Hand-over note: visit to a stroke outpatient clinic

The clinic needs a hand exoskeleton, worn with a wrist splint, for patients who can close the hand after a stroke but cannot open it. They practise at home, mostly alone, picking up cones and blocks. The opening help must work without any supply. Left hand first, 20 a year. The therapists have a bench and ordinary hand tools.

What they ask for:
- Hands up to 90 mm wide at the knuckles, fingers up to 130 mm long. The forearm measures about 50 x 70 mm at the wrist and 80 x 83 mm near the elbow.
- At least 80 degrees of finger travel at the knuckles, with the thumb coming to meet the fingers.
- Opening help on the open hand from under 1 N m up to 4 N m, in steps. On the shut hand it must be possible to have none, or to keep some.
- The wearer's fingers and thumb can load it with 70 N each.
- The therapist limits how far the fingers open, and fits finger length and thumb position with the hand in place.
- If it slips off shut, at full help, it must survive without striking a hard stop.
- At most 400 g on the arm and 200 mm from thumb side to little-finger side. Nothing further than 280 mm behind the knuckles, so the elbow can bend.
- The forearm part comes off for washing.
- A record of finger movement in steps of a degree or finer, read by USB on any computer. It must cover a week's exercise, 7.5 hours. There are small children in these homes: no cell may come out without a tool.

Our side: a small orthopaedic device workshop with CNC and manual machines, printers, a sewing room and an electronics bench, and the usual outside suppliers for castings, mouldings, sheet metal, springs, textiles and finishing.

# The design

**Help that fades as the hand shuts**

The patient closes the hand against the device, so the help should be strong on the open hand and able to vanish on the shut one. A torsion spring at the knuckle does the opposite: it winds up as the hand closes. An elastic cord stretched past the knuckle axis can do what I want, because its lever changes with the angle.

I put the fixed end on a cross rod 40 mm from the knuckle axis, and the moving end on an anchor 78 mm from it. With the hand shut, rod, axis and anchor lie in line. The lever is nil, and so is the torque. With the hand open, 90 degrees on, the two ends are 88 mm apart. A 4 mm cord loop with 50 mm rest length and 594 N/m pulls 0.594 x 37.8 = 22 N on a lever of 36 mm: 0.8 N m. Five loops give 4 N m.

On the shut hand the span is 118 mm and each loop pulls 41 N. Its elastic is then stretched by about 110%, and its braid allows 150%.

For patients who need help all the way, the rod moves along five holes at 7 mm pitch. The second hole leaves 0.16 N m a loop on the shut hand. The price is torque on the open hand, which falls to 0.2 N m a loop in the fifth hole.

The cords sweep across the knuckle axis, where the hand is, so they need a lane of their own. I give them 24.5 mm under the little finger. Five loops with their snap couplings take 22 mm of it. A collar on the rod keeps them from climbing towards the hand.

Five new cords may pull 230 N. Taken at one point 19 mm from the lower plate, that bends the 6 mm rod with 230 x 19 x 117 / 136 = 3,760 N mm, or 177 MPa. 7075 bar, which yields near 500, takes that easily.

**Hinges with a hand in between**

No shaft can run through the knuckles. I use two side plates 136 mm apart, each with a short pivot. Between the pivots are the lower arm, the cord lane, 100 mm for the hand and the thin hub of the upper arm.

The cords pull at the bottom and the thumb is driven from the top, so the piece behind the fingers must carry torque like a shaft. A flat plate 32 mm wide and 1.9 mm thick would twist by about 10 degrees over 85 mm at 4 N m. The same metal as a closed 32 x 8 x 0.8 mm box section twists by about 0.4. I take the box, in 6061. The upper arm and a lower rail, both 7075, are screwed and bonded into its ends. The four screws are M3 x 8, which end flush with the box's back. M3 x 16 would stand 8 mm proud there, where they could catch on cloth or tear skin, and that side leads if the piece flies open. The cord anchor ties rail and lower arm together through 6 mm squares.

The joints give as well. I estimate 0.8 degrees in all between lower and upper arm, or 1.3 with 70 N on the thumb, and the pivots tilting by up to 0.6. Rigid ball bearings would pass that tilt to the plates as a bending load, so both pivots run in spherical plain bearings: a lined steel one with 6 mm bore below, where the cords pull, and a polymer one with 8 mm bore above.

If the device slips off shut with five cords on, about 6 J come free: 4.8 J over the 90 degrees, the rest as the arm runs on. A bare screw stop would take that as a hammer blow. The lower arm therefore meets a 42 degree sector of 90 Shore A rubber, 5 mm thick, in a milled cradle. The hard stop stands 25 degrees behind the first touch. I expect the rubber to give 19 degrees at about 1,600 N. The cradle and the opening stop screw move in four places, for 90, 73, 56 or 39 degrees of travel.

**Bringing the thumb along**

The thumb axis lies 71 mm from the knuckle axis, and the thumb must turn against the fingers' sense. A gear pair would do it, but at the ratio I want its radii are 26 and 45 mm: two large sectors beside the hand. A crossed four-bar needs three flat links. With a crank of 16 mm, a coupler of 57 and a rocker of 26, 90 degrees at the fingers give 52 at the thumb. The angles at the coupler's ends stay between 52 and 143 degrees, well clear of dead centre.

The thumb's 70 N acts up to 59.4 mm from its axis, which makes 4.2 N m and just under 200 N in the coupler. The pins are hard-anodised 7075 in acetal bushes, and the rocker turns in two small ball bearings in an acetal block.

The thumb saddle hangs from the rocker on a post. One M5 dome nut, worked from above with the hand in place, frees 8 mm of slide and 25 degrees of turn each way. The outer finger strap sits on a slotted sheet carrier with 20 mm of travel, clamped by two screws on the back of the fingers.

**Passing the reaction to the arm**

Opening the fingers pushes the frame against the back of the hand. A 4 mm bar of 7075 joins the side plates. Its nose presses on a padded hand plate, and its stay, 16 mm wide, runs up the forearm to x = 210 mm. At 4 N m the stay's root sees 4,000 / 42.7 = 94 MPa. Its windows widen as the moment falls.

The splint is one panel of cloth-faced foam with a sewn pocket for the stay. Two screws from inside hold it. With them out, it slides off.

**Recording**

A 360-line optical kit encoder sits under the lower pivot and gives 1,440 counts a turn, or 0.25 degree. Encoder and logger are both on the fixed lower plate, so the four-core lead crosses no moving joint. It is clipped to the logger's case. Two CR2032 cells feed the logger. The encoder is switched on for 5% of the time, so the mean current is 2.5 + 0.05 x 20 = 3.5 mA.

**Making and assembling twenty a year**

At this number nothing earns a mould or a press tool. The side plates and links are laser-cut and then machined, round pieces are turned, the logger's case is printed in nylon powder, and soft pieces are cut and sewn. The side plates are 5 mm 6061, pocketed 4.2 mm deep from below to save mass.

Assembly starts with the lower plate, its bearing and the buffer. The bonded finger piece drops in, then the back bar, cross rod and upper plate close the frame. Linkage, thumb, encoder, logger and splint follow. The cords go on last, so all else is done on an unloaded device, and at the open stop, where each loop pulls only 22 N. They snap open for replacement.

**Against the clinic's list**

- Hand width: met, 100 mm clear at the knuckles. Finger length: the outer strap reaches 90 mm from the knuckle, so fit on 130 mm fingers is to be tested. The splint's inside matches the stated forearm sizes, but its front end lies only 36 mm behind the knuckles, and is 70 mm wide inside. The thumb's notch leaves it open there, so it can spread, but its fit round a 90 mm hand is to be tested too.
- Travel: met, 90 degrees, with the thumb turning 52 towards the fingers. How the pads meet is to be tested on hands.
- Help: five steps from 0.8 N m without any supply, with none on the shut hand. The top step is just missed: the pivots' friction takes about 3%, which leaves 4.02 x 0.97 = 3.9 N m. The loops must be a little stiffer, and rod and buffer reckoned again. With the rod in its second hole, which keeps some there, five loops give 3.2 N m on the open hand after friction. Two loops are fitted; the rest are added as needed.
- 70 N at finger strap and thumb: to be tested. The carrier sees 241 MPa at full reach. The thumb's side is the weak one: I estimate 175 MPa in its saddle, of 5052, which yields near 195, and at most 254 MPa in the rocker, of 6061, which yields near 275. That is too close for estimates and a repeated load: before release the saddle needs thicker sheet and the rocker 7075.
- Opening limit: set in four places, but overrun by about 4 degrees at full help, as told below. Fitting with the hand in place: met, by two screws for the fingers and one nut for the thumb.
- Slipping off shut: to be tested. I expect it to stop short of the hard stop, but the edges of the box's lower screw holes may yield locally. The device must survive this, so those edges have to be worked out for new cords, which pull an eighth more than I reckoned here, and the wall thickened if they yield.
- Mass: the budget is 301 g. My sum of the pieces comes nearer 344 g, still under 400. To be weighed.
- Width: met, 179 mm from dome nut to logger. Length: met, the splint ends at 251 mm.
- Washing: met, two screws.
- Record: met on resolution, 0.25 degree, and on running time: 225 mAh / 3.5 mA gives about 64 hours at the cells' rated capacity, against 7.5. Reading by USB is to be tested; the logger is meant to show up as a drive with a table on it.
- Cells: met, the cover needs a hex key.

One thing I must ask the clinic. Five cords sink into the rubber by about 4 degrees at rest, so the open position shifts a little with the help, past the therapist's limit. If that won't do, the cradle needs finer places.

design.py (build123d, millimetres) builds the pieces and their assembly, and ends with product, the parts list, where each made piece names the folder of its shop programs. Part 1 of 3:

FILE: design.py
"""I, a cord-driven hand exoskeleton, for a left hand, with its wrist splint.

The knuckle axis is z, thumb side up; the forearm lies along +x and the back of the hand faces -y.
"""
import functools
from math import acos, asin, atan2, copysign, cos, degrees, hypot, radians, sin, tan

from build123d import *


# Standard threads: pitch, tap drill, medium and close clearance hole
PITCH = {2: 0.4, 2.5: 0.45, 3: 0.5, 4: 0.7, 5: 0.8}
TAP_DRILL = {2: 1.6, 2.5: 2.05, 3: 2.5, 4: 3.3}
CLEAR = {2: 2.4}
CLOSE = {2.5: 2.7, 3: 3.2}
LEAD_IN = 0.3
PRESS, BUSH_PRESS, SEAT_PRESS, ACETAL_PRESS = 0.03, 0.04, 0.01, 0.04
SLIP, RUNNING, GLUE_LINE = 0.02, 0.06, 0.1

# Frame
HAND_WIDTH, CORD_LANE = 100, 24.5  # the cords have a lane of their own under the little finger, where they cross the knuckle axis
HUB_T, HUB_GAP, LOWER_ARM_T, LOWER_GAP = 3.5, 2, 5, 1  # each gap is what its bearing's ball stands out of the plate
PLATE_T, PLATE_EDGE = 5, 0.4
PLATE_GAP = LOWER_GAP + LOWER_ARM_T + CORD_LANE + HAND_WIDTH + HUB_T + HUB_GAP
Z_BOTTOM = 21
Z_LOWER = Z_BOTTOM + PLATE_T
Z_UPPER = Z_LOWER + PLATE_GAP
Z_TOP = Z_UPPER + PLATE_T
Z_LANE = Z_LOWER + LOWER_GAP + LOWER_ARM_T
Z_MID = Z_LANE + CORD_LANE + HAND_WIDTH / 2  # the middle of the hand
LOBE_X0, LOBE_X1, LOBE_Y, LOBE_R = -18, 35, -46, 10
NOSE_R, WAIST_Y, WRIST_X = 12, -18, 69
BAR_X, BAR_W, BAR_T, BAR_PITCH = 53, 18, 4, 8
BAR_SEAT_Y = WAIST_Y + BAR_T
BAR_THREAD, BAR_DRILLED = 7, 8.5
HOLE_PITCH = 7
ROD_D, ROD_AT, ROD_HOLE_D = 6, (18, -36), 3.2
ROD_HOLES = [(ROD_AT[0] - k * HOLE_PITCH, ROD_AT[1]) for k in range(5)]
ROD_THREAD, ROD_DRILLED = 7, 17
COLLAR_D, COLLAR_T, COLLAR_BORE = 12, 6, 6.1
SHUT_STOP, OPEN_STOP, STOP_D = (-12, -22), (22, 7), 5.5
STOP_HOLES = [(SHUT_STOP[0] + k * HOLE_PITCH, SHUT_STOP[1]) for k in range(4)] + [(OPEN_STOP[0], OPEN_STOP[1] - k * 6.5) for k in range(4)]
OVERRUN = 25  # degrees from the buffer's first touch to the open stop
BUFFER_R, BUFFER_ARC, BUFFER_T = (13, 32.5), 42, 5  # a sector about the knuckle axis
BUFFER_HEAD_D, BUFFER_HEAD_AT = 5.5, 2.2
CRADLE_AT, CRADLE_STEP, CRADLE_R, CRADLE_SCREW, CRADLE_BOSS = -16, 17, 23, 20, 3.2  # one step back for each hole of the open stop
CRADLE_ROOM, CRADLE_ROOF, CRADLE_WALL, ROOF_R, ROOF_ARC = 6.8, 1, 2, (17, 29), 34
POCKET_DEPTH, POCKET_R = 4.2, 3  # lightening pockets under both plates

# Bearings: bore, outside, depth of the seat, inner ring's outside, housing shoulder's bore
MR148 = (8, 14, 4, 9.8, 12.5)
# The two knuckle pivots align themselves, in spherical bearings to ISO 12240-1, series E, whose balls are as wide as their bores.
GE6, GE8, GE6_RACE_W, GE8_RACE_W = (6, 14, 4, 10, 12), (8, 16, 4.5, 13, 14), 4, 5

# Four-bar: 90 degrees at the fingers give 52 at the thumb
SWING = 45
CRANK, COUPLER, ROCKER = 16, 57, 26
THUMB_AXIS = (COUPLER, CRANK + ROCKER)
LINK_T, LINK_W, LINK_GAP = 4, 13, 2
Z_LINK = Z_TOP + LINK_GAP
CRANK_HUB_R, TAIL_REACH = 8, 23
SQUARE, SQUARE_PLAY = 6, 0.05  # drive squares on the upper arm's journal and the anchor's ends
COUPLER_W, COUPLER_T, COUPLER_END, INNER_HOLE_AT, INNER_HOLE_D = 12, 4, 4, 5.5, 2.5
PIN_D, PIN_HEAD_D, PIN_HEAD_T, PIN_PLAY, PIN_RUNNING = 6, 9, 1, 0.1, 0.1
PIN_FLATS, CHANNEL_W, CHANNEL_DEPTH = 5, 5.1, 2.4  # the pins' flats lie in a channel under the coupler
COUPLER_POCKET, COUPLER_POCKET_DEPTH = (8, -4, COUPLER - 8, 4), 3.2
BUSH_D, BUSH_FLANGE_D, BUSH_FLANGE_T = 8, 10, 1
Z_COUPLER = Z_LINK + LINK_T + BUSH_FLANGE_T + PIN_PLAY
END_THREAD, END_DRILLED, END_SHORT = 8.5, 10.5, 0.2  # the journals' ends stop short, so that their screws clamp the stack
SPACER_D, CRANK_SPACER = 10, HUB_GAP + PLATE_T + LINK_GAP - GE8[0]
SPIGOT_D, SPIGOT_HEAD_D, SPIGOT_HEAD_T, WHEEL_BORE, ENCODER_STUB = 10, 12, 0.6, 4, 9

# Thumb
BLOCK_W, BLOCK_T, BLOCK_Y0, BLOCK_STEP_Y, BLOCK_Y1, BLOCK_R = 25, 12, 4, 18, 51, 8
BLOCK_X0 = WRIST_X - BLOCK_W
BLOCK_SCREWS = [(BLOCK_X0 + 6, 10), (WRIST_X - 6, 10)]
BLOCK_WALL, BLOCK_POCKET_R, BLOCK_POCKET_DEPTH = 4, 5, 10.5
BLOCK_POCKET = (BLOCK_X0 + BLOCK_WALL, 20, WRIST_X - BLOCK_WALL, 33)
POST_REACH, ROCKER_END = 18, 27
ROCKER_POCKET, ROCKER_POCKET_DEPTH = (-4.7, -20, 4.7, -6), 3.2
POST_D, POST_L, POST_BORE, POST_WAIST, POST_END = 12, 17, 7.2, 10, 2
BOLT_D, BOLT_HEAD_D, BOLT_HEAD_T, BOLT_FLATS, BOLT_THREAD, BOLT_SHORT, BOLT_PAD_T = 7, 12, 2, 5.2, 5, 0.5, 1.5
BOLT_WAIST, BOLT_NECK, KEYHOLE = 5, 4, (BOLT_FLATS + 0.1, BOLT_D + 0.1)
SHAFT_HEAD_D, SHAFT_HEAD_T = 10, 0.8
Z_SADDLE = Z_LINK - POST_L
THUMB_HEADING, THUMB_TRAVEL = 130, 8
SADDLE_T, SADDLE_R, SADDLE_SIDE, SADDLE_DROP = 2, 2, 12, 30
SADDLE_BEND, SADDLE_TIP, SADDLE_LEAF = (-12, 24), 44, 20
SADDLE_RELIEF, SADDLE_LIP, SADDLE_ROOT_R = (2.5, 1.3), 5, 2.5  # the fold's relief, the flange's least depth, and the leaf's root
SADDLE_VENT = (15, 10)  # under the strap
THUMB_D, THUMB_STRAP_AT, THUMB_TAIL = 20, 25, 6

# Fingers: x runs along them, y out of their backs
BOX_X0, BOX_W, BOX_Y, BOX_T, BOX_WALL = 16, 32, 7, 8, 0.8  # the finger plate is a drawn box section
BOX_X1, BOX_BACK = BOX_X0 + BOX_W, BOX_Y + BOX_T
ARM_Y, ARM_W, BAR_DEPTH = BOX_Y + BOX_WALL, BOX_T - 2 * BOX_WALL - GLUE_LINE, 8  # the two bars that close its ends
ARM_HUB_R, ARM_RISE_X, ARM_RELIEF_X, STRAP_RELIEF = 9, 7, 14, 1.5
ARM_H = STRAP_RELIEF + BAR_DEPTH
ARM_SCREWS = (20, 44)
BAR_SLOT, RAIL_FLOOR = (16, 3.5), 0.6  # between the screws
FINGER_HALF, BOX_TOP, FINGER_PAD_X0 = 49, HAND_WIDTH / 2 + HUB_T - STRAP_RELIEF, 22
CARRIER_T, CARRIER_X0, CARRIER_X1, CARRIER_FOOT, CARRIER_TRAVEL = 1.5, BOX_X1 + 1, 72, -37, 20
TONGUE_W, TONGUE_AT, CLAMP_X, SLOT_W = 16, 24, 43.5, 3.2
NUT_D, NUT_HEAD_D, NUT_HEAD_T = 5, 7, 0.6  # the clamp screws' tapped bushes
VENT_D, VENT_PITCH = 12, 14  # holes under the carrier's pad
ANCHOR_AT, ANCHOR_D, ANCHOR_FLANGE_D, ANCHOR_FLANGE_T, EYE_R = (76.5, 15.5), 8, 12, 1.5, 6.5
LOWER_HUB_R, LOWER_ROOT_W, LOWER_WEB_W, TAPPET_ROOT, TAPPET_TIP = 8.5, 13, 7, 11.5, 3
WEB_HOLE_D, WEB_HOLES, ANCHOR_DRILLED = 4, range(21, 57, 7), 17
ANCHOR_L = CORD_LANE + HAND_WIDTH / 2 - FINGER_HALF
CORD_D, COUPLING_D, COUPLING_L, COUPLING_AT = 4, 4.6, 12, 10
CORD_PITCH = (CORD_D + COUPLING_D + 0.1) / 2
Z_CORD = Z_LANE + ANCHOR_L - ANCHOR_FLANGE_T - COUPLING_D / 2  # the top one of five; level, and so low on the rod that it clears the widest hand
PAD_T, FINGER_PAD_T, FINGER_T = 3, 4, 17
STRAP_T, STRAP_W, STRAP_AT = 1, 18, (22, 52)
LAP = STRAP_T + 0.1  # a strap's second turn lies on the hooks of its first
# With the hand shut, the cords cross the knuckle axis.
ANCHOR_ANGLE = degrees(atan2(ANCHOR_AT[1], ANCHOR_AT[0]))
FINGER_HEADING = degrees(atan2(-ROD_AT[1], -ROD_AT[0])) - ANCHOR_ANGLE + SWING

# Back of the hand: the back bar has a nose over the hand plate, and a stay that lies in the splint's pocket
NOSE_X, NOSE_W, STAY_X, STAY_W, STAY_FILLET = 11.5, 8, 210, 16, 4
STAY_OPENS, STAY_WIDEST, STAY_RIM, STAY_SCREWS, STAY_BRIDGE = 70, 155, 2, (112, 191), 6  # its windows
STAY_WEBBING_X0, WAFER_HEAD, WAFER_HOLE_D = 70, (8, 1, 2), 9
HAND_T, HAND_X0, HAND_CORNER, HAND_STUDS = 1, 12, 3, (15.5, 39)
WING_AT, WING_R, WING_ANGLE, WING_L, WING_X1 = 17, 24, 40, 3.5, 38
HAND_VENT_D, HAND_VENT_X, HAND_VENT_TURN = 10.5, (19, 31), 25  # under the strap, so many degrees round each wing
HAND_NECK, HAND_NECK_R, HAND_WINDOW = 7, 2.5, (14, 29)  # the tail's neck, to each side, and its window under the bar
PALM_STRAP_X, PALM_STRAP_W, PALM_DEPTH, PALM_LAP = 19, 16, 36, 60
TIE_W, TIE_T, TIE_AT, TIE_TAIL = 2.5, 1, (14.5, -44), ((19, 3), (39, 25))

# Wrist splint: flat laminate wrapped to a tapering oval, in eight flats with a roll between each two
SPLINT_X0, SPLINT_X1, SPLINT_T = 36, 251, 3
SPLINT_BACK, POCKET_RISE = BAR_SEAT_Y + HAND_T, BAR_T + HAND_T + 0.3
SPLINT_ENDS = [(SPLINT_BACK + depth, Z_MID - drop, depth, height) for drop, depth, height in ((0.5, 28.5, 38), (2.5, 43, 44.5))]  # centre y and z, half depth, half height
FLATS, SEAM, DORSAL, ROLL_R = (40, 82, 131, 180, 225, 270, 315, 360), 82, 180, 23  # the way each flat faces, from +y toward +z
FLAP_R, FLAP_SHORT, SEAM_GAP = (34, 14), (1, 8), 1
THUMB_FLAT, NOTCH_X, NOTCH_REACH, NOTCH_R = 40, 82, 23, 15  # the thumb's way out
BINDING_W, BINDING_PROUD, FACING_T, WEBBING_T = 5, 0.5, 0.5, 0.5
PANEL_X, PANEL_TOP, PANEL_FOOT, BAND_EDGE = (68, 236), (122, 104), 226, 131  # the panel's upper edge climbs toward the cuff
SPLINT_STRAPS, SPLINT_STRAP_W = (95, 170), 42
LAPPED = (270, 315, 360)  # the flats on which each strap lies double
BINDING_JOINT = SPLINT_STRAPS[0] + 5

# Encoder kit under the lower plate
ENCODER_D, ENCODER_H, ENCODER_WALL, ENCODER_BASE_T, ENCODER_BOLTS = 24, 11, 1, 2.5, 18
ENCODER_HEADING, WHEEL_D, WHEEL_Z, WHEEL_HUB_D, WHEEL_HUB_H, WHEEL_SCREW_Z = -80, 18, 5, 10, 4.5, 2.4

# Logger under the lower plate; its z points away from the plate and its y to the back of the hand
LOGGER_AT, CASE_W, CASE_L, CASE_H, CASE_R, CASE_WALL = (56, -4), 32, 48, 16, 5, 1
BASE_T, BOSS_D, INSERT_D, INSERT_L = 1.8, 7, 3.5, 4
COVER_BOSS_D, COVER_INSERT_D, COVER_INSERT_L, COVER_SEAT_Z, COVER_RECESS_D = 6, 3, 3, 12, 4.4  # the cover's two M2 screws
BOARD_Z, BOARD_T, BOARD_W, BOARD_L, BOARD_R, BOARD_HOLE_D = 5, 1, 28, 45, 3, 2.7
BASE_SCREWS, BASE_RECESS = [(-11, 1), (8.5, 1)], (24, 41, 0.7)
CORNER = (10.3, 18.3)
BOARD_SCREWS = [(-CORNER[0], CORNER[1]), (CORNER[0], -CORNER[1])]
COVER_SCREWS = [CORNER, (-CORNER[0], -CORNER[1])]
CELL_D, CELL_T = 20, 3.2  # IEC CR2032
HOLDER_AT, HOLDER_D, HOLDER_FLOOR = (0, -5), 23, 1.8
SOCKET_AT, SOCKET, PLUG, PLUG_DEPTH = (12, 9), (4.05, 8.25, 4.25), (5.7, 6.25, 3), 3.2  # JST GH, four ways
SWITCH_Y, SWITCH_NOTCH, LAMP_AT = 7.5, (9, 5.4), (-4, 13)
USB, USB_PROUD, USB_WALL, USB_TONGUE = (7.5, 5, 2.45), 0.7, 0.3, (5, 3.5, 0.6)  # USB Micro-B receptacle
LIP_T, LIP_H, LIP_PLAY, SIDE_LIP_L, END_LIP_L = 1, 2.6, 0.2, 33, 8
LEAD_D, CLIP_X, CLIP_Y, CLIP_Z = 2.5, (-10, 10), 27, 4

# Practice cone
CONE_AT, CONE_H, CONE_BASE_R, CONE_TOP_R, CONE_WALL = (-19.5, 69), 248, 38, 19, 1.5
CONE_LIFT = 195

BASE = (Align.CENTER, Align.CENTER, Align.MIN)


def polar(r, angle, about=(0, 0)):
    return about[0] + r * cos(radians(angle)), about[1] + r * sin(radians(angle))


def outline(corners):
    """A face through corners (x, y, radius)."""
    with BuildSketch(mode=Mode.PRIVATE) as face:
        Polygon(*[c[:2] for c in corners], align=None)
        for x, y, radius in corners:
            if radius:
                fillet(face.vertices().sort_by_distance((x, y, 0))[0], radius)
    return face.sketch if face.sketch.faces()[0].normal_at().Z > 0 else Sketch([-face.sketch.faces()[0]])


def turned(profile):
    """A solid about z from its half section (radius, z)."""
    with BuildPart(mode=Mode.PRIVATE) as body:
        with BuildSketch(Plane.XZ):
            Polygon(*profile, align=None)
        revolve(axis=Axis.Z)
    return body.part


def drilled(d, depth, thread=0, thread_depth=0):
    """A blind hole down from z = 0 with its 118 degree point; its thread is plain, at the major diameter."""
    point = [(d / 2, -depth), (0, -depth - d / 2 / tan(radians(59)))]
    if not thread:
        return turned([(0, 0), (d / 2, 0), *point])
    return turned([(0, 0), (thread / 2, 0), (thread / 2, -thread_depth), (d / 2, -thread_depth), *point])


def strap_run(corners):
    """Each bend of a strap whose inner face runs anticlockwise through corners (x, y, radius): start, centre, end, radius, angle."""
    bends = []
    for before, (x, y, radius), after in zip(corners, corners[1:], corners[2:]):
        here = Vector(x, y)
        come, go = (here - Vector(*before[:2])).normalized(), (Vector(*after[:2]) - here).normalized()
        angle = come.get_angle(go)
        reach = radius * tan(radians(angle / 2))
        start = here - come * reach
        bends.append((start, start + Vector(-come.Y, come.X) * radius, here + go * reach, radius, angle))
    return bends


def strap_section(corners, thickness):
    """The edge view of a strap or rolled strip."""
    bends = strap_run(corners)
    first, last = Vector(*corners[0][:2]), Vector(*corners[-1][:2])
    ends = [(first, (bends[0][0] - bends[0][1]).normalized()), (last, (bends[-1][2] - bends[-1][1]).normalized())]
    with BuildSketch(mode=Mode.PRIVATE) as section:
        with BuildLine():
            for out in (0, thickness):
                here = first + ends[0][1] * out
                for start, centre, end, radius, _ in bends:
                    a, b = (centre + (p - centre) * (1 + out / radius) for p in (start, end))
                    Line(here, a)
                    RadiusArc(a, b, -(radius + out))
                    here = b
                Line(here, last + ends[1][1] * out)
            for point, normal in ends:
                Line(point, point + normal * thickness)
        make_face()
    return section.sketch


def strap(corners, width):
    with BuildPart() as band:
        extrude(strap_section(corners, STRAP_T), width, dir=(0, 0, 1))
    return band.part


# ---------------------------------------------------------------- frame
LOBE = [(-NOSE_R, NOSE_R, NOSE_R), (-NOSE_R, -11, 10), (LOBE_X0, -23, 15), (LOBE_X0, LOBE_Y, LOBE_R), (LOBE_X1, LOBE_Y, LOBE_R),
        (LOBE_X1, WAIST_Y, 4), (BAR_X - BAR_W / 2, WAIST_Y, 0), (BAR_X - BAR_W / 2, BAR_SEAT_Y, 0), (WRIST_X, BAR_SEAT_Y, 6)]
UPPER_OUTLINE = [*LOBE, (WRIST_X, BLOCK_STEP_Y, 1), (BLOCK_X0, BLOCK_STEP_Y, 1), (BLOCK_X0, NOSE_R, 3)]
LOWER_OUTLINE = [*LOBE, (WRIST_X, -1.5, 5), (BAR_X - BAR_W / 2, -1.5, 10), (30, NOSE_R, 10)]  # its palm side
# Pockets (x from, y from, x to, y to)
LOBE_POCKETS = [(-11, -44, 28, -39), (21.5, -37, 33, -24)]
UPPER_POCKETS = [*LOBE_POCKETS, (-16, -33, 33, -24.8), (12, -33, 33, -21.2), (21, -33, 33, -17.5), (-10, -19.2, 19, -10), (10, -19.2, 19, 10), (25, -16, 43, 10), (46, -3.5, 66.5, 5.5),
                 (60, -11, 66.5, 5.5), (54, 8, 59, 16.5)]
LOWER_POCKETS = [*LOBE_POCKETS, (-15.5, -33, 33, -21.5), (22, -33, 33, -18), (-10.5, -33, 11, -9.5), (11.5, -7.5, 18, 10), (27.5, -15.5, 42, -2.5), (27.5, -15.5, 34, 3),
                 (60, -12, 66.5, -7.8)]
CRADLE_HOLES = [polar(CRADLE_R, CRADLE_AT + CRADLE_SCREW + (1 - k) * CRADLE_STEP) for k in range(5)]
BAR_SCREWS = [BAR_X - BAR_PITCH / 2, BAR_X + BAR_PITCH / 2]
ENCODER_SCREWS = [polar(ENCODER_BOLTS / 2, ENCODER_HEADING + turn) for turn in (90, 270)]
LOGGER_HOLES = [(LOGGER_AT[0] + x, LOGGER_AT[1] - y) for x, y in BASE_SCREWS]


def pocket(x0, y0, x1, y1, corner=POCKET_R):
    radius = min(corner, min(x1 - x0, y1 - y0) / 2 - 0.5)
    return outline([(x, y, radius) for x, y in ((x0, y0), (x1, y0), (x1, y1), (x0, y1))])


def side_plate(corners, pockets):
    """What both side plates share: outline, rod holes, pockets and the tapped holes for the back bar."""
    with BuildPart() as plate:
        extrude(outline(corners), PLATE_T)
        with Locations(*ROD_HOLES):
            Hole(ROD_HOLE_D / 2)
        for box in pockets:
            extrude(pocket(*box), POCKET_DEPTH, mode=Mode.SUBTRACT)
        with Locations(*[Location((x, BAR_SEAT_Y, PLATE_T / 2), (90, 0, 0)) for x in BAR_SCREWS]):
            add(drilled(TAP_DRILL[2.5], BAR_DRILLED, 2.5, BAR_THREAD), mode=Mode.SUBTRACT)
        chamfer(plate.faces().sort_by(Axis.Z)[-1].outer_wire().edges(), PLATE_EDGE)
    return plate.part


def bearing_seat(bearing, through, tight=SEAT_PRESS):
    """A shouldered seat with a lead-in, open at z = 0 and running to +z."""
    _, outside, width, _, shoulder = bearing
    r = (outside - tight) / 2
    return turned([(0, 0), (r + LEAD_IN, 0), (r, LEAD_IN), (r, width), (shoulder / 2, width), (shoulder / 2, through), (0, through)])


def make_upper_plate():
    """Ground link G."""
    with BuildPart() as plate:
        add(side_plate(UPPER_OUTLINE, UPPER_POCKETS))
        add(bearing_seat(GE8, PLATE_T, ACETAL_PRESS), mode=Mode.SUBTRACT)
        with Locations(*STOP_HOLES):
            Hole(3 / 2)
        with Locations(*BLOCK_SCREWS):
            Hole(4 / 2)
    return plate.part


def make_lower_plate():
    with BuildPart() as plate:
        add(side_plate(LOWER_OUTLINE, LOWER_POCKETS))
        with Locations(Location((0, 0, PLATE_T), (180, 0, 0))):
            add(bearing_seat(GE6, PLATE_T), mode=Mode.SUBTRACT)
        with Locations(*ENCODER_SCREWS):
            Hole(2 / 2)
        with Locations(*LOGGER_HOLES):
            Hole(2.5 / 2)
        with Locations(*CRADLE_HOLES):
            Hole(CLOSE[3] / 2)
    return plate.part


def ring_sector(radii, first, last):
    with BuildSketch(mode=Mode.PRIVATE) as face:
        Circle(radii[1])
        Circle(radii[0], mode=Mode.SUBTRACT)
        Polygon((0, 0), polar(2 * radii[1], first), polar(2 * radii[1], last), align=None, mode=Mode.INTERSECT)
    return face.sketch


BUFFER_HEAD = (CRADLE_R, BUFFER_HEAD_AT)
CRADLE_SCREWS = [polar(CRADLE_R, CRADLE_SCREW + k * CRADLE_STEP) for k in range(2)]


def make_buffer():
    """1.6 cm3 of 90 Shore A rubber, which catches the lower arm when the empty finger piece is let go.

    Five cords free 6 J from the shut hand. Squeezed by 19 of its 42 degrees, it has taken 4.5 J and the finger piece's own spring the rest, short of the open stop;
    it then pushes with 1600 N, 9 MPa on its swollen face. At rest five cords sink into it by 4 degrees.
    """
    with BuildPart() as buffer:
        with BuildSketch():
            add(ring_sector(BUFFER_R, -BUFFER_ARC, 0))
            with Locations(BUFFER_HEAD):
                Circle(BUFFER_HEAD_D / 2)
        extrude(amount=BUFFER_T)
    return buffer.part


def cradle_block():
    """The wall that backs the buffer, and a tail for the two screws."""
    last = CRADLE_SCREW + CRADLE_STEP + degrees(CRADLE_BOSS / CRADLE_R)
    inner, outer = CRADLE_R - CRADLE_BOSS, CRADLE_R + CRADLE_BOSS + 0.3
    return outline([(BUFFER_R[0], 0, 0), (BUFFER_R[1], 0, 0), (BUFFER_R[1], CRADLE_WALL, 1), (*polar(outer, CRADLE_SCREW - 5), 6), (*polar(outer, CRADLE_SCREW + CRADLE_STEP / 2), 10),
                    (*polar(outer, last), 3), (*polar(inner, last), 3), (*polar(inner, CRADLE_SCREW), 3), (BUFFER_R[0], CRADLE_WALL, 1)])


def cradle_outline():
    with BuildSketch(mode=Mode.PRIVATE) as face:
        add(cradle_block())
        add(ring_sector(ROOF_R, -ROOF_ARC, 0))
        for r in ROOF_R:
            fillet(face.vertices().sort_by_distance((*polar(r, -ROOF_ARC), 0))[0], 2)
            fillet(face.vertices().sort_by_distance((r, 0, 0))[0], 2)
    return face.sketch


def make_buffer_cradle():
    """Holds the buffer by its head, in a keyhole that the lower plate closes. Its roof keeps the rubber down and leaves it room to swell; the tappet runs in under it."""
    with BuildPart() as cradle:
        extrude(cradle_outline(), CRADLE_ROOM + CRADLE_ROOF)
        Box(2 * BUFFER_R[1], BUFFER_R[1], CRADLE_ROOM, align=(Align.MIN, Align.MAX, Align.MIN), mode=Mode.SUBTRACT)
        with Locations(BUFFER_HEAD):
            Cylinder(BUFFER_HEAD_D / 2, BUFFER_T, align=BASE, mode=Mode.SUBTRACT)
        with Locations(*CRADLE_SCREWS):
            Hole(3 / 2)
    return cradle.part


BAR_HOLES = [(x, z + PLATE_T / 2 - Z_MID) for z in (Z_BOTTOM, Z_UPPER) for x in BAR_SCREWS]


def stay_window(x0, x1):
    """It widens as the stay's bending moment falls."""
    widest = STAY_W / 2 - STAY_RIM
    places = [x0, *[STAY_WIDEST] * (x0 < STAY_WIDEST < x1), x1]
    side = [(x, min(widest, 1 + (widest - 1) * (x - STAY_OPENS) / (STAY_WIDEST - STAY_OPENS))) for x in places]
    side = [(x, half, 0 if x == STAY_WIDEST else min(4, 0.9 * half)) for x, half in side]
    return outline([(x, -y, r) for x, y, r in side] + side[::-1])


def make_back_bar():
    """Joins the side plates, and leads the cords' reaction by its nose to the hand plate and by its stay to the splint's straps.

    The stay is screwed to the splint in two places and runs on under the whole arm strap, at its full width. 4 N m at the fingers bend its root with 100 MPa.
    """
    def half(end):
        side, front, rear = copysign(1, end), BAR_X - BAR_W / 2, BAR_X + BAR_W / 2
        return [(NOSE_X, side * NOSE_W / 2, 3), (front, side * NOSE_W / 2, STAY_FILLET), (front, end, 1), (rear, end, 1), (rear, side * STAY_W / 2, STAY_FILLET),
                (STAY_X, side * STAY_W / 2, 6)]

    ends = [STAY_OPENS, *[x + side * STAY_BRIDGE / 2 for x in STAY_SCREWS for side in (-1, 1)], STAY_X - STAY_RIM]
    with BuildPart() as bar:
        extrude(outline(half(Z_BOTTOM - Z_MID) + half(Z_TOP - Z_MID)[::-1]), BAR_T)
        for x0, x1 in zip(ends[::2], ends[1::2]):
            extrude(stay_window(x0, x1), BAR_T, mode=Mode.SUBTRACT)
        with Locations(*BAR_HOLES, *[(x, 0) for x in HAND_STUDS]):
            Hole(CLOSE[2.5] / 2)
        with Locations(*[(x, 0) for x in STAY_SCREWS]):
            Hole(3 / 2)
    return bar.part


def make_cross_rod():
    """The cords' fixed end. In the first hole they leave the shut hand free; each further hole turns it about 10 degrees, for 0.16 N m a cord more there.

    In the fifth a cord still gives 0.2 N m on the open hand.
    """
    with BuildPart() as rod:
        Cylinder(ROD_D / 2, PLATE_GAP, align=BASE)
        chamfer(rod.edges().filter_by(GeomType.CIRCLE), LEAD_IN)
        with Locations(Pos(0, 0, PLATE_GAP), Rot(180, 0, 0)):
            add(drilled(TAP_DRILL[3], ROD_DRILLED, 3, ROD_THREAD), mode=Mode.SUBTRACT)
    return rod.part


def make_rod_collar():
    """Keeps the cords from riding up the rod."""
    with BuildPart() as collar:
        Cylinder(COLLAR_D / 2, COLLAR_T, align=BASE)
        chamfer(collar.edges().filter_by(GeomType.CIRCLE), LEAD_IN)
        Hole(COLLAR_BORE / 2)
        with BuildSketch(Plane.YZ):
            with Locations((0, COLLAR_T / 2)):
                Circle(3 / 2)
        extrude(amount=COLLAR_D, mode=Mode.SUBTRACT)
    return collar.part


# ---------------------------------------------------------------- back of the hand
def wing_corners(lift):
    """The hand plate's arch (height, depth), on a face that lies lift toward the palm from its back."""
    radius = WING_R - lift
    corner = WING_AT + radius * tan(radians(WING_ANGLE / 2))
    y, z = polar(corner - WING_AT + WING_L, WING_ANGLE, (corner, lift))
    return [(-y, z, 0), (-corner, lift, radius), (corner, lift, radius), (y, z, 0)]


def hand_layer(lift, thickness, end):
    with BuildPart() as layer:
        with BuildSketch(Plane.YZ.offset(HAND_X0)):
            add(strap_section(wing_corners(lift + thickness), thickness))
        extrude(amount=end - HAND_X0, dir=(1, 0, 0))
        fillet([edge for edge in layer.edges() if abs(edge.length - thickness) < 0.01], HAND_CORNER)
    return layer.part


TAIL_SIDE = [(WING_X1, HAND_NECK, HAND_NECK_R), (BAR_X - BAR_W / 2, HAND_NECK, HAND_NECK_R), (BAR_X - BAR_W / 2, WING_AT, 1), (BAR_X + BAR_W / 2, WING_AT, 1)]
HAND_TAIL = [(x, -y, radius) for x, y, radius in TAIL_SIDE] + TAIL_SIDE[::-1]


def make_hand_plate():
    """Spreads the cords' reaction over the back of the hand, through its pad and the splint's foam; its studs lie flush on that side.

    The wings are whole at their roots and spring free of the tail, which hangs on a neck and is as wide as the bar that it is tied to.
    """
    with BuildPart() as plate:
        add(hand_layer(0, HAND_T, WING_X1))
        extrude(outline([(HAND_X0, 0, 0), (WING_X1, -WING_AT, 0), *HAND_TAIL, (WING_X1, WING_AT, 0)]), HAND_T)
        with BuildSketch():
            with Locations((BAR_X, 0)):
                RectangleRounded(*HAND_WINDOW, HAND_CORNER)
        extrude(amount=HAND_T, mode=Mode.SUBTRACT)
        with Locations(*[(x, 0) for x in HAND_STUDS]):
            Hole(2.5 / 2)
        with Locations(*[Location((x, side * WING_AT, WING_R), (side * HAND_VENT_TURN, 0, 0)) for x in HAND_VENT_X for side in (-1, 1)]):
            Hole(HAND_VENT_D / 2)
    return plate.part


HAND_PAD_X1 = SPLINT_X0 - 0.5


def make_hand_pad():
    return hand_layer(HAND_T, PAD_T, HAND_PAD_X1)


def palm_strap_corners():
    """From the palm over the hand plate and the bar's nose, and across the palm again."""
    run, rise = WING_AT - NOSE_W / 2, WING_R + BAR_T
    slope = degrees(atan2(rise, run) - asin(WING_R / hypot(run, rise)))
    corner = polar(WING_R / cos(radians((WING_ANGLE - slope) / 2)), (WING_ANGLE + slope) / 2 - 90, (WING_AT, WING_R))
    edge = polar(25, WING_ANGLE, corner)
    half = [(NOSE_W / 2, -BAR_T, 4), (*corner, WING_R), (*edge, 12)]
    return [(PALM_LAP / 2, PALM_DEPTH, 0), (-edge[0], PALM_DEPTH, 10), *[(-y, z, r) for y, z, r in reversed(half)], *half, (edge[0], PALM_DEPTH + LAP, 10),
            (-PALM_LAP / 2, PALM_DEPTH + LAP, 0)]


def make_palm_strap():
    """Back-to-back hook-and-loop, which closes on itself."""
    return strap(palm_strap_corners(), PALM_STRAP_W)


def cable_tie(depth, tail=()):
    with BuildPart() as tie:
        with BuildSketch():
            with Locations((0, depth / 2)):
                RectangleRounded(BAR_W + 2 * TIE_T, depth + 2 * TIE_T, TIE_T)
                Rectangle(BAR_W, depth, mode=Mode.SUBTRACT)
        extrude(amount=TIE_W / 2, both=True)
        with Locations((BAR_W / 2 + 2.3, -0.5)):
            Box(4.4, 4, 4.6)
        if tail:
            with BuildSketch(Plane.XZ.offset(TIE_T)):
                with BuildLine():
                    run = ThreePointArc(*[(BAR_W / 2 + 3 + x, z) for x, z in ((0, 0), *tail)])
                    offset(run, TIE_W / 2)
                make_face()
            extrude(amount=-TIE_T)
    return tie.part


def make_upper_tie():
    """Binds the hand plate's wrist end to the back bar; its inner run sinks into the splint's foam."""
    return cable_tie(BAR_T + HAND_T)


def make_lower_tie():
    return cable_tie(BAR_T, TIE_TAIL)


# ---------------------------------------------------------------- fingers
ARM_L, RAIL_X0 = BOX_X1 - BOX_WALL - GLUE_LINE, BOX_X0 + BOX_WALL + GLUE_LINE
ARM_OUTLINE = [(-ARM_HUB_R, -ARM_HUB_R, ARM_HUB_R), (6, -ARM_HUB_R, 8), (ARM_RELIEF_X, ARM_Y, 4), (ARM_L, ARM_Y, 1), (ARM_L, ARM_Y + ARM_W, 1), (-ARM_HUB_R, ARM_Y + ARM_W, 12)]
BAR_SLOT_AT = (sum(ARM_SCREWS) / 2, ARM_Y + ARM_W / 2)
ARM_SCREW_Z = STRAP_RELIEF + BAR_DEPTH / 2


JOURNAL_D = MR148[0] - SLIP
JOURNAL_END = HUB_GAP + PLATE_T + LINK_GAP + LINK_T - END_SHORT


def bar_slot():
    with BuildSketch(mode=Mode.PRIVATE) as slot:
        with Locations(BAR_SLOT_AT):
            SlotOverall(*BAR_SLOT)
    return slot.sketch


def make_upper_arm():
    """A thin hub beside the knuckle, and a bar that lies in the finger plate's upper end, relieved for the strap; z = 0 faces the side plate.

    Its journal, in one piece with it, carries the fingers' torque through the upper bearing to the crank, which is clamped on the square's shoulder.
    """
    r = JOURNAL_D / 2
    with BuildPart() as arm:
        extrude(outline(ARM_OUTLINE), -ARM_H)
        with Locations((0, ARM_Y, -HUB_T)):
            Box(3 * ARM_L, ARM_L, ARM_H, align=(Align.CENTER, Align.MAX, Align.MAX), mode=Mode.SUBTRACT)
        with Locations((ARM_RISE_X, 0, -HUB_T)):
            Box(ARM_L, ARM_L, ARM_H, align=(Align.MAX, Align.CENTER, Align.MAX), mode=Mode.SUBTRACT)
        with Locations((BOX_X0, 0, 0)):
            Box(ARM_L, ARM_L, STRAP_RELIEF, align=(Align.MIN, Align.CENTER, Align.MAX), mode=Mode.SUBTRACT)
        with Locations(*[Location((x, ARM_Y, -ARM_SCREW_Z), (90, 0, 0)) for x in ARM_SCREWS]):
            Hole(3 / 2)
        extrude(bar_slot(), -ARM_H, mode=Mode.SUBTRACT)
        add(turned([(0, 0), (r, 0), (r, JOURNAL_END - LEAD_IN), (r - LEAD_IN, JOURNAL_END), (0, JOURNAL_END)]))
        with BuildSketch(Plane.XY.offset(JOURNAL_END + END_SHORT - LINK_T)):
            Circle(JOURNAL_D)
            Rectangle(SQUARE - SQUARE_PLAY, SQUARE - SQUARE_PLAY, rotation=-FINGER_HEADING, mode=Mode.SUBTRACT)
        extrude(amount=LINK_T, mode=Mode.SUBTRACT)
        with Locations((0, 0, JOURNAL_END)):
            add(drilled(TAP_DRILL[3], END_DRILLED, 3, END_THREAD), mode=Mode.SUBTRACT)
    return arm.part


def make_lower_arm():
    """Runs under the cords' lane from the lower pivot to the anchor. Its short end, the tappet, meets the buffer with a radial flank."""
    flank = CRADLE_AT - BUFFER_ARC - SWING - FINGER_HEADING
    tip = polar(BUFFER_R[1], flank)
    heel = polar(TAPPET_TIP, flank - 90, tip)
    with BuildPart() as arm:
        with BuildSketch() as shape:
            Circle(LOWER_HUB_R)
            with Locations(ANCHOR_AT):
                Circle(EYE_R)
            Polygon(polar(LOWER_ROOT_W / 2, ANCHOR_ANGLE - 90), polar(LOWER_WEB_W / 2, ANCHOR_ANGLE - 90, ANCHOR_AT), polar(LOWER_WEB_W / 2, ANCHOR_ANGLE + 90, ANCHOR_AT),
                    polar(LOWER_ROOT_W / 2, ANCHOR_ANGLE + 90), align=None)
            add(outline([(0, 0, 0), (*polar(TAPPET_ROOT, flank - 90), 0), (*heel, 1), (*tip, 1)]))
            crotch = polar(LOWER_ROOT_W / 2, flank, polar(TAPPET_ROOT, flank - 90))
            for corner, radius in ((crotch, 5), (polar(LOWER_HUB_R, flank), 2), *[(polar(EYE_R, ANCHOR_ANGLE + turn, ANCHOR_AT), 5) for turn in (155, 205)]):
                fillet(shape.vertices().sort_by_distance((*corner, 0))[0], radius)
            with Locations(*[polar(r, ANCHOR_ANGLE) for r in WEB_HOLES]):
                Circle(WEB_HOLE_D / 2, mode=Mode.SUBTRACT)
            with Locations(ANCHOR_AT):
                Rectangle(SQUARE, SQUARE, mode=Mode.SUBTRACT)
        extrude(amount=LOWER_ARM_T)
        Hole(SPIGOT_D / 2)
    return arm.part


def rail_outline(stock=0):
    (x, y), seat = ANCHOR_AT, ARM_Y - stock
    return outline([(RAIL_X0, seat, 0), (x + EYE_R, seat, 7), (x + EYE_R, y + EYE_R, 6), (x - EYE_R + 2, y + EYE_R, 6), (x - 2 * EYE_R, ARM_Y + ARM_W, 6),
                    (RAIL_X0, ARM_Y + ARM_W, 1)])


def make_lower_rail():
    """Lies in the finger plate's lower end, behind the little finger, and reaches out to the anchor."""
    with BuildPart() as rail:
        with BuildSketch():
            add(rail_outline())
            with Locations(ANCHOR_AT):
                Rectangle(SQUARE, SQUARE, mode=Mode.SUBTRACT)
        extrude(amount=BAR_DEPTH)
        extrude(Pos(0, 0, RAIL_FLOOR) * bar_slot(), BAR_DEPTH, mode=Mode.SUBTRACT)
        with Locations(*[Location((x, ARM_Y, BAR_DEPTH / 2), (90, 0, 0)) for x in ARM_SCREWS]):
            Hole(3 / 2)
    return rail.part


def spacer(length):
    """Bears on a bearing's inner ring only."""
    with BuildPart() as tube:
        Cylinder(SPACER_D / 2, length, align=BASE)
        Hole(MR148[0] / 2)
    return tube.part


def make_crank_spacer():
    return spacer(CRANK_SPACER)


LOWER_STUB_END = PLATE_T + ENCODER_STUB


def make_lower_stub():
    """Pressed down through the lower arm, it runs in the lower bearing and turns the code wheel. z = 0 is the lower plate's top."""
    end, r, spigot, head, top = WHEEL_BORE / 2, (GE6[0] + SEAT_PRESS) / 2, (SPIGOT_D + PRESS) / 2, SPIGOT_HEAD_D / 2, LOWER_GAP + LOWER_ARM_T
    shoulder = LOWER_GAP - GE6[0]
    with BuildPart() as stub:
        add(turned([(0, -LOWER_STUB_END), (end - LEAD_IN, -LOWER_STUB_END), (end, LEAD_IN - LOWER_STUB_END), (end, shoulder), (r - LEAD_IN, shoulder), (r, shoulder + LEAD_IN),
                    (r, LOWER_GAP), (spigot - LEAD_IN, LOWER_GAP), (spigot, LOWER_GAP + LEAD_IN), (spigot, top), (head, top), (head, top + SPIGOT_HEAD_T), (0, top + SPIGOT_HEAD_T)]))
    return stub.part


PLATE_SCREWS = [(x, y) for y in (BAR_DEPTH / 2 - FINGER_HALF, BOX_TOP - BAR_DEPTH / 2) for x in ARM_SCREWS]
CLAMP_SCREWS = [(CLAMP_X, side * TONGUE_AT) for side in (-1, 1)]


def make_finger_plate():
    """A closed section behind all four fingers, which joins the two pivots as a shaft would; z = 0 is its back.

    Upper arm and lower rail close its ends, each through a notch in one narrow wall, and are screwed and bonded there.
    At 4 N m the lower arm turns 0.8 degrees against the upper, and 1.3 when the thumb takes its 70 N; the walls see under 90 MPa, and each pivot tilts 0.6 degrees at most.
    """
    with BuildPart() as box:
        with BuildSketch(Plane.XZ.offset(FINGER_HALF)):
            with Locations((BOX_X0 + BOX_W / 2, BOX_T / 2)):
                Rectangle(BOX_W, BOX_T)
                Rectangle(BOX_W - 2 * BOX_WALL, BOX_T - 2 * BOX_WALL, mode=Mode.SUBTRACT)
        extrude(amount=-FINGER_HALF - BOX_TOP)
        with Locations((BOX_X0, BOX_TOP, BOX_T / 2), (BOX_X1, -FINGER_HALF, BOX_T / 2)):
            Box(4 * BOX_WALL, 2 * BAR_DEPTH, BOX_T - 2 * BOX_WALL, mode=Mode.SUBTRACT)
        for places, across in ((PLATE_SCREWS, CLOSE[3]), (CLAMP_SCREWS, NUT_D + GLUE_LINE)):
            with Locations(*places):
                Hole(across / 2)
    return box.part


def make_carrier_bush():
    """Bonded through both walls of the finger plate, its head on the fingers' side; the carrier is clamped on its other end."""
    r, head = NUT_D / 2, NUT_HEAD_D / 2
    with BuildPart() as bush:
        add(turned([(0, 0), (r - 0.2, 0), (r, 0.2), (r, BOX_T), (head, BOX_T), (head, BOX_T + NUT_HEAD_T), (0, BOX_T + NUT_HEAD_T)]))
        Hole(3 / 2)
    return bush.part


def make_finger_carrier():
    """Carries the outer strap. Its two tongues slide 20 mm out on the finger plate's back, for fingers up to 130 mm long."""
    end, tongues = CLAMP_X - CARRIER_TRAVEL - 4.5, []
    for middle in (TONGUE_AT, -TONGUE_AT):
        upper, lower = middle + TONGUE_W / 2, middle - TONGUE_W / 2
        tongues += [(CARRIER_X0, upper, 2), (end, upper, 6), (end, lower, 6), (CARRIER_X0, lower, 2)]
    with BuildPart() as carrier:
        with BuildSketch():
            add(outline([(CARRIER_X0, CARRIER_FOOT, 2), (CARRIER_X1, CARRIER_FOOT, 3), (CARRIER_X1, FINGER_HALF, 3), (CARRIER_X0, FINGER_HALF, 2), *tongues]))
            with Locations(*[(x - CARRIER_TRAVEL / 2, y) for x, y in CLAMP_SCREWS]):
                SlotCenterToCenter(CARRIER_TRAVEL + 3 - SLOT_W, SLOT_W, mode=Mode.SUBTRACT)
            with Locations(((CARRIER_X0 + CARRIER_X1) / 2 + 2, (CARRIER_FOOT + FINGER_HALF) / 2)):
                with GridLocations(0, VENT_PITCH, 1, 6):
                    Circle(VENT_D / 2, mode=Mode.SUBTRACT)
        extrude(amount=CARRIER_T)
    return carrier.part


def pad(x0, y0, x1, y1, thickness):
    with BuildPart() as foam:
        extrude(pocket(x0, y0, x1, y1), thickness)
    return foam.part


def make_finger_pad():
    """Between the screws' heads; the bushes' thin heads sink into its back."""
    return pad(FINGER_PAD_X0, BAR_DEPTH - FINGER_HALF, BOX_X1, BOX_TOP - BAR_DEPTH, FINGER_PAD_T)


def make_carrier_pad():
    """Its face is level with the finger pad's."""
    return pad(STRAP_AT[1], CARRIER_FOOT, STRAP_AT[1] + STRAP_W, FINGER_HALF, BOX_T + FINGER_PAD_T)


FINGER_PALM_Y = BOX_Y - FINGER_PAD_T - FINGER_T


def finger_strap_corners(back, foot, top):
    """Up behind the fingers, round them, and up again over its own first run."""
    return [(back, foot + 2, 0), (back, top, STRAP_T), (FINGER_PALM_Y, top, 14), (FINGER_PALM_Y, foot, 14), (back + LAP, foot, STRAP_T), (back + LAP, top - 12, 0)]


INNER_STRAP = finger_strap_corners(BOX_BACK + CARRIER_T, -FINGER_HALF, BOX_TOP)
OUTER_STRAP = finger_strap_corners(BOX_BACK + CARRIER_T, CARRIER_FOOT, FINGER_HALF)


def make_inner_strap():
    """Back-to-back hook-and-loop round the finger plate and the fingers' middle joints; it laps 87 mm on itself."""
    return strap(INNER_STRAP, STRAP_W)


def make_outer_strap():
    """Back-to-back hook-and-loop round the carrier and the fingers' last joints; it laps 72 mm on itself."""
    return strap(OUTER_STRAP, STRAP_W)


ANCHOR_ENDS = (END_SHORT - LOWER_ARM_T, ANCHOR_L + BAR_DEPTH - END_SHORT)


def make_cord_anchor():
    """Takes five cords side by side, and joins lower arm and lower rail across their lane by a square at each end."""
    (foot, top), r, flange, under = ANCHOR_ENDS, ANCHOR_D / 2, ANCHOR_FLANGE_D / 2, ANCHOR_L - ANCHOR_FLANGE_T
    with BuildPart() as anchor:
        add(turned([(0, foot), (r - LEAD_IN, foot), (r, foot + LEAD_IN), (r, under), (flange, under), (flange, ANCHOR_L), (r, ANCHOR_L), (r, top - LEAD_IN), (r - LEAD_IN, top),
                    (0, top)]))
        with BuildSketch(Plane.XY.offset(-BAR_DEPTH), Plane.XY.offset(ANCHOR_L)):
            Circle(ANCHOR_D)
            Rectangle(SQUARE - SQUARE_PLAY, SQUARE - SQUARE_PLAY, mode=Mode.SUBTRACT)
        extrude(amount=BAR_DEPTH, mode=Mode.SUBTRACT)
        with Locations(Pos(0, 0, top), Location((0, 0, foot), (180, 0, 0))):
            add(drilled(TAP_DRILL[3], ANCHOR_DRILLED, 3, END_THREAD), mode=Mode.SUBTRACT)
    return anchor.part


ANCHOR_XY = polar(hypot(*ANCHOR_AT), FINGER_HEADING + ANCHOR_ANGLE)
CORD_SPAN = hypot(ANCHOR_XY[0] - ROD_AT[0], ANCHOR_XY[1] - ROD_AT[1])
CORD_HEADING = degrees(atan2(ANCHOR_XY[1] - ROD_AT[1], ANCHOR_XY[0] - ROD_AT[0]))


def make_elastic_cord():
    """4 mm shock cord, closed to a loop by a snap coupling; 50 mm long at rest, 297 N/m a strand.

    On the open hand one gives 0.8 N m and five give 4, wherever the carrier is set. On the shut hand it pulls 41 N, stretched 110% of the 150% that its braid allows.
    """
    near, far = (ROD_D + CORD_D) / 2, (ANCHOR_D + CORD_D) / 2
    wrap = degrees(acos((near - far) / CORD_SPAN))
    with BuildPart() as cord:
        with BuildLine() as path:
            Line(polar(near, wrap), polar(far, wrap, (CORD_SPAN, 0)))
            ThreePointArc(polar(far, wrap, (CORD_SPAN, 0)), (CORD_SPAN + far, 0), polar(far, -wrap, (CORD_SPAN, 0)))
            Line(polar(far, -wrap, (CORD_SPAN, 0)), polar(near, -wrap))
            ThreePointArc(polar(near, -wrap), (-near, 0), polar(near, wrap))
        with BuildSketch(Plane(path.wire() @ 0, z_dir=path.wire() % 0)):
            Circle(CORD_D / 2)
        sweep(path=path.wire())
        with BuildSketch(Plane((*polar(near, wrap), 0), z_dir=(*polar(1, wrap - 90), 0)).offset(COUPLING_AT)):
            Circle(COUPLING_D / 2)
        extrude(amount=COUPLING_L)
    return cord.part


# ---------------------------------------------------------------- linkage
def tail_flank(stop, turn, side):
    """The way a flank of the crank's tail faces, so that it meets that stop once the fingers have turned so far."""
    return degrees(atan2(stop[1], stop[0])) - turn + side * degrees(acos((CRANK_HUB_R + STOP_D / 2) / hypot(*stop)))

def make_crank():
    """Link A. Its tail runs between the two stop screws."""
    shut, opened = tail_flank(SHUT_STOP, -SWING, -1), tail_flank(OPEN_STOP, SWING + OVERRUN, 1)
    along = sum(polar(1, a)[0] for a in (shut + 90, opened - 90)), sum(polar(1, a)[1] for a in (shut + 90, opened - 90))
    taper = ((shut + 90) - (opened - 90)) % 360 / 2
    tip = polar(TAIL_REACH, degrees(atan2(along[1], along[0])))
    tip_r = CRANK_HUB_R - TAIL_REACH * sin(radians(taper))
    lean = degrees(asin((CRANK_HUB_R - LINK_W / 2) / CRANK))
    with BuildPart() as crank:
        with BuildSketch():
            Circle(CRANK_HUB_R)
            with Locations((0, CRANK)):
                Circle(LINK_W / 2)
            with Locations(tip):
                Circle(tip_r)
            Polygon(polar(CRANK_HUB_R, lean), polar(LINK_W / 2, lean, (0, CRANK)), polar(LINK_W / 2, 180 - lean, (0, CRANK)), polar(CRANK_HUB_R, 180 - lean), align=None)
            Polygon(polar(CRANK_HUB_R, shut), polar(tip_r, shut, tip), polar(tip_r, opened, tip), polar(CRANK_HUB_R, opened), align=None)
            Rectangle(SQUARE, SQUARE, mode=Mode.SUBTRACT)
        extrude(amount=LINK_T)
        with Locations((0, CRANK)):
            Hole(BUSH_D / 2)
    return crank.part


COUPLER_HOLES = [(0, 0), (COUPLER, 0)]
INNER_HOLES = [(INNER_HOLE_AT, 0), (COUPLER - INNER_HOLE_AT, 0)]


def make_coupler():
    """Link B. Its inner holes are too small for a pin's screw: a shorter link would run into its dead centre."""
    with BuildPart() as coupler:
        with BuildSketch():
            with Locations((COUPLER / 2, 0)):
                RectangleRounded(COUPLER + 2 * COUPLER_END, COUPLER_W, 2.5)
        extrude(amount=COUPLER_T)
        with Locations((COUPLER / 2, 0)):
            Box(COUPLER + 2 * COUPLER_END, CHANNEL_W, CHANNEL_DEPTH, align=BASE, mode=Mode.SUBTRACT)
        extrude(pocket(*COUPLER_POCKET), COUPLER_POCKET_DEPTH, mode=Mode.SUBTRACT)
        with Locations(*COUPLER_HOLES):
            Hole(CLOSE[3] / 2)
        with Locations(*INNER_HOLES):
            Hole(INNER_HOLE_D / 2)
    return coupler.part


def make_rocker():
    """Link C, about the thumb axis. Its oblong hole keeps the post screw from turning."""
    with BuildPart() as rocker:
        extrude(outline([(-LINK_W / 2, -ROCKER - LINK_W / 2, 4), (LINK_W / 2, -ROCKER - LINK_W / 2, 4), (LINK_W / 2, ROCKER_END, 3), (-LINK_W / 2, ROCKER_END, 3)]), LINK_T)
        extrude(pocket(*ROCKER_POCKET), ROCKER_POCKET_DEPTH, mode=Mode.SUBTRACT)
        Hole(MR148[0] / 2)
        with Locations((0, -ROCKER)):
            Hole(BUSH_D / 2)
        with Locations((0, POST_REACH)):
            Box(*KEYHOLE, 2 * LINK_T, mode=Mode.SUBTRACT)
    return rocker.part


def make_link_bush():
    """Its flange holds the coupler off the link; z = 0 is the link's underside."""
    r, top = (BUSH_D + BUSH_PRESS) / 2, LINK_T + BUSH_FLANGE_T
    with BuildPart() as bush:
        add(turned([(PIN_D / 2, 0), (r - LEAD_IN, 0), (r, LEAD_IN), (r, LINK_T), (BUSH_FLANGE_D / 2, LINK_T), (BUSH_FLANGE_D / 2, top), (PIN_D / 2, top)]))
    return bush.part


PIN_JOURNAL = LINK_T + BUSH_FLANGE_T + PIN_PLAY
PIN_END = PIN_JOURNAL + PIN_PLAY + CHANNEL_DEPTH


def make_coupler_pin():
    """Goes up through the bush into the coupler's channel, where its flats hold it while the screw above is turned. z = 0 is under its head."""
    r = (PIN_D - PIN_RUNNING) / 2
    with BuildPart() as pin:
        add(turned([(0, -PIN_HEAD_T), (PIN_HEAD_D / 2, -PIN_HEAD_T), (PIN_HEAD_D / 2, 0), (r, 0), (r, PIN_END - 0.2), (r - 0.2, PIN_END), (0, PIN_END)]))
        with Locations(*[(0, side * (PIN_FLATS + PIN_D) / 2, PIN_JOURNAL) for side in (-1, 1)]):
            Box(PIN_D, PIN_D, PIN_END, align=BASE, mode=Mode.SUBTRACT)
        Hole(3 / 2)
    return pin.part


# ---------------------------------------------------------------- thumb
BLOCK_OUTLINE = [(BLOCK_X0, BLOCK_Y0, 3), (WRIST_X, BLOCK_Y0, 3), (WRIST_X, BLOCK_Y1, BLOCK_R), (BLOCK_X0, BLOCK_Y1, BLOCK_R)]


def make_thumb_block():
    """Carries the thumb axis in two bearings; its step butts against the upper plate."""
    with BuildPart() as block:
        extrude(outline(BLOCK_OUTLINE), BLOCK_T)
        with Locations((BLOCK_X0, BLOCK_STEP_Y, BLOCK_T)):
            Box(BLOCK_W, BLOCK_STEP_Y, PLATE_T, align=(Align.MIN, Align.MAX, Align.MAX), mode=Mode.SUBTRACT)
        extrude(pocket(*BLOCK_POCKET, BLOCK_POCKET_R), BLOCK_POCKET_DEPTH, mode=Mode.SUBTRACT)
        with Locations(Pos(*THUMB_AXIS), Location((*THUMB_AXIS, BLOCK_T), (180, 0, 0))):
            add(bearing_seat(MR148, BLOCK_T / 2, ACETAL_PRESS), mode=Mode.SUBTRACT)
        with Locations(*[Location((x, y, 0), (180, 0, 0)) for x, y in BLOCK_SCREWS]):
            CounterSinkHole(4.2 / 2, 9 / 2, counter_sink_angle=90)
    return block.part


def make_thumb_shaft():
    """Its screw clamps rocker, spacers and both inner rings against its head; z = 0 is the upper bearing's face."""
    r, seat, head, foot, top = JOURNAL_D / 2, (MR148[0] + PRESS) / 2, SHAFT_HEAD_D / 2, END_SHORT - BLOCK_T, LINK_GAP + LINK_T
    with BuildPart() as shaft:
        add(turned([(0, foot), (r - LEAD_IN, foot), (r, foot + LEAD_IN), (r, LINK_GAP), (seat, LINK_GAP + LEAD_IN), (seat, top), (head, top),
                    (head, top + SHAFT_HEAD_T - LEAD_IN), (head - LEAD_IN, top + SHAFT_HEAD_T), (0, top + SHAFT_HEAD_T)]))
        with Locations(Location((0, 0, foot), (180, 0, 0))):
            add(drilled(TAP_DRILL[3], END_DRILLED, 3, END_THREAD), mode=Mode.SUBTRACT)
    return shaft.part


BEARING_SPACER = BLOCK_T - 2 * MR148[2]


def make_rocker_spacer():
    return spacer(LINK_GAP)


def make_bearing_spacer():
    return spacer(BEARING_SPACER)


def make_thumb_post():
    with BuildPart() as post:
        Cylinder(POST_D / 2, POST_L, align=BASE)
        chamfer(post.edges().filter_by(GeomType.CIRCLE), LEAD_IN)
        add(ring(POST_WAIST, POST_D, POST_END, POST_L - POST_END), mode=Mode.SUBTRACT)
        Hole(POST_BORE / 2)
    return post.part


BOLT_SHANK = SADDLE_T + POST_L + LINK_T - BOLT_SHORT
BOLT_L = BOLT_SHANK + BOLT_SHORT + 6


def make_post_screw():
    """A flat head without a socket, and two flats that lie in the rocker: the dome nut alone is worked, from above, with the hand in place. z = 0 is the head's bearing face."""
    r, head, waist, thread, flats = BOLT_D / 2, BOLT_HEAD_D / 2, BOLT_WAIST / 2, BOLT_THREAD / 2, BOLT_SHANK - LINK_T
    with BuildPart() as screw:
        add(turned([(0, -BOLT_HEAD_T), (head - LEAD_IN, -BOLT_HEAD_T), (head, LEAD_IN - BOLT_HEAD_T), (head, 0), (r, 0), (r, BOLT_SHANK), (thread, BOLT_SHANK), (thread, BOLT_L - 0.5),
                    (thread - 0.5, BOLT_L), (0, BOLT_L)]))
        add(ring(2 * waist, BOLT_D, BOLT_NECK, flats), mode=Mode.SUBTRACT)
        with Locations(*[(side * (BOLT_FLATS + BOLT_D) / 2, 0, flats) for side in (-1, 1)]):
            Box(BOLT_D, BOLT_D, LINK_T, align=BASE, mode=Mode.SUBTRACT)
    return screw.part


def make_post_pad():
    """Covers the post screw's head, and clears a thumb of 29 mm."""
    with BuildPart() as pad:
        Cylinder(BOLT_HEAD_D / 2, BOLT_PAD_T, align=BASE)
    return pad.part


SADDLE_FOLD_Y = SADDLE_R - SADDLE_SIDE
RELIEF_X, RELIEF_Y = SADDLE_BEND[0] - SADDLE_RELIEF[0], SADDLE_FOLD_Y + SADDLE_RELIEF[1]
SADDLE_WEB = [(SADDLE_BEND[1], SADDLE_FOLD_Y, 0), (SADDLE_BEND[1], -7, 3), (8, 7, 6), (-15, 7, 4), (-18, -8, 6), (-18, -20, 1.5), (RELIEF_X, -21, 1.5), (RELIEF_X, RELIEF_Y, 1.2),
              (SADDLE_BEND[0], RELIEF_Y, 1.2), (SADDLE_BEND[0], SADDLE_FOLD_Y, 0)]
SADDLE_FOLD_Z = -SADDLE_T - SADDLE_R
SADDLE_FLANGE = [(SADDLE_BEND[0], SADDLE_FOLD_Z, 0), (SADDLE_BEND[0], SADDLE_FOLD_Z - SADDLE_LIP, 2), (0, SADDLE_FOLD_Z - SADDLE_LIP, 8), (SADDLE_BEND[1] - 6, -SADDLE_DROP, 5),
                 (SADDLE_TIP, -SADDLE_DROP, 2), (SADDLE_TIP, SADDLE_LEAF - SADDLE_DROP, 2), (SADDLE_BEND[1], SADDLE_LEAF - SADDLE_DROP, SADDLE_ROOT_R), (SADDLE_BEND[1], SADDLE_FOLD_Z, 0)]


def saddle_web():
    with BuildSketch(mode=Mode.PRIVATE) as web:
        add(outline(SADDLE_WEB))
        with Locations((-THUMB_TRAVEL / 2, 0)):
            SlotCenterToCenter(THUMB_TRAVEL + BOLT_D - POST_BORE, POST_BORE, mode=Mode.SUBTRACT)
    return web.sketch


def saddle_flange():
    with BuildSketch(mode=Mode.PRIVATE) as flange:
        add(outline(SADDLE_FLANGE))
        with Locations((THUMB_STRAP_AT + STRAP_W / 2, SADDLE_LEAF / 2 - SADDLE_DROP)):
            SlotOverall(*SADDLE_VENT, mode=Mode.SUBTRACT)
    return flange.sketch


def make_thumb_saddle():
    """Turns and slides under the post, where the dome nut clamps it on the post screw's head with 7 N m of friction; x runs along the thumb."""
    with BuildPart() as saddle:
        extrude(saddle_web(), SADDLE_T, dir=(0, 0, -1))
        with BuildSketch(Plane.XZ.offset(SADDLE_SIDE)):
            add(saddle_flange())
        extrude(amount=SADDLE_T)
        with BuildSketch(Plane.YZ.offset(SADDLE_BEND[0])):
            with Locations((SADDLE_FOLD_Y, SADDLE_FOLD_Z)):
                Circle(SADDLE_R + SADDLE_T)
                Circle(SADDLE_R, mode=Mode.SUBTRACT)
                Rectangle(10, 10, align=(Align.MAX, Align.MIN), mode=Mode.INTERSECT)
        extrude(amount=SADDLE_BEND[1] - SADDLE_BEND[0])
    return saddle.part


THUMB_PAD_L = 26


def make_thumb_pad():
    with BuildPart() as pad:
        with BuildSketch():
            RectangleRounded(THUMB_PAD_L, SADDLE_LEAF - 2, 3)
        extrude(amount=PAD_T)
    return pad.part
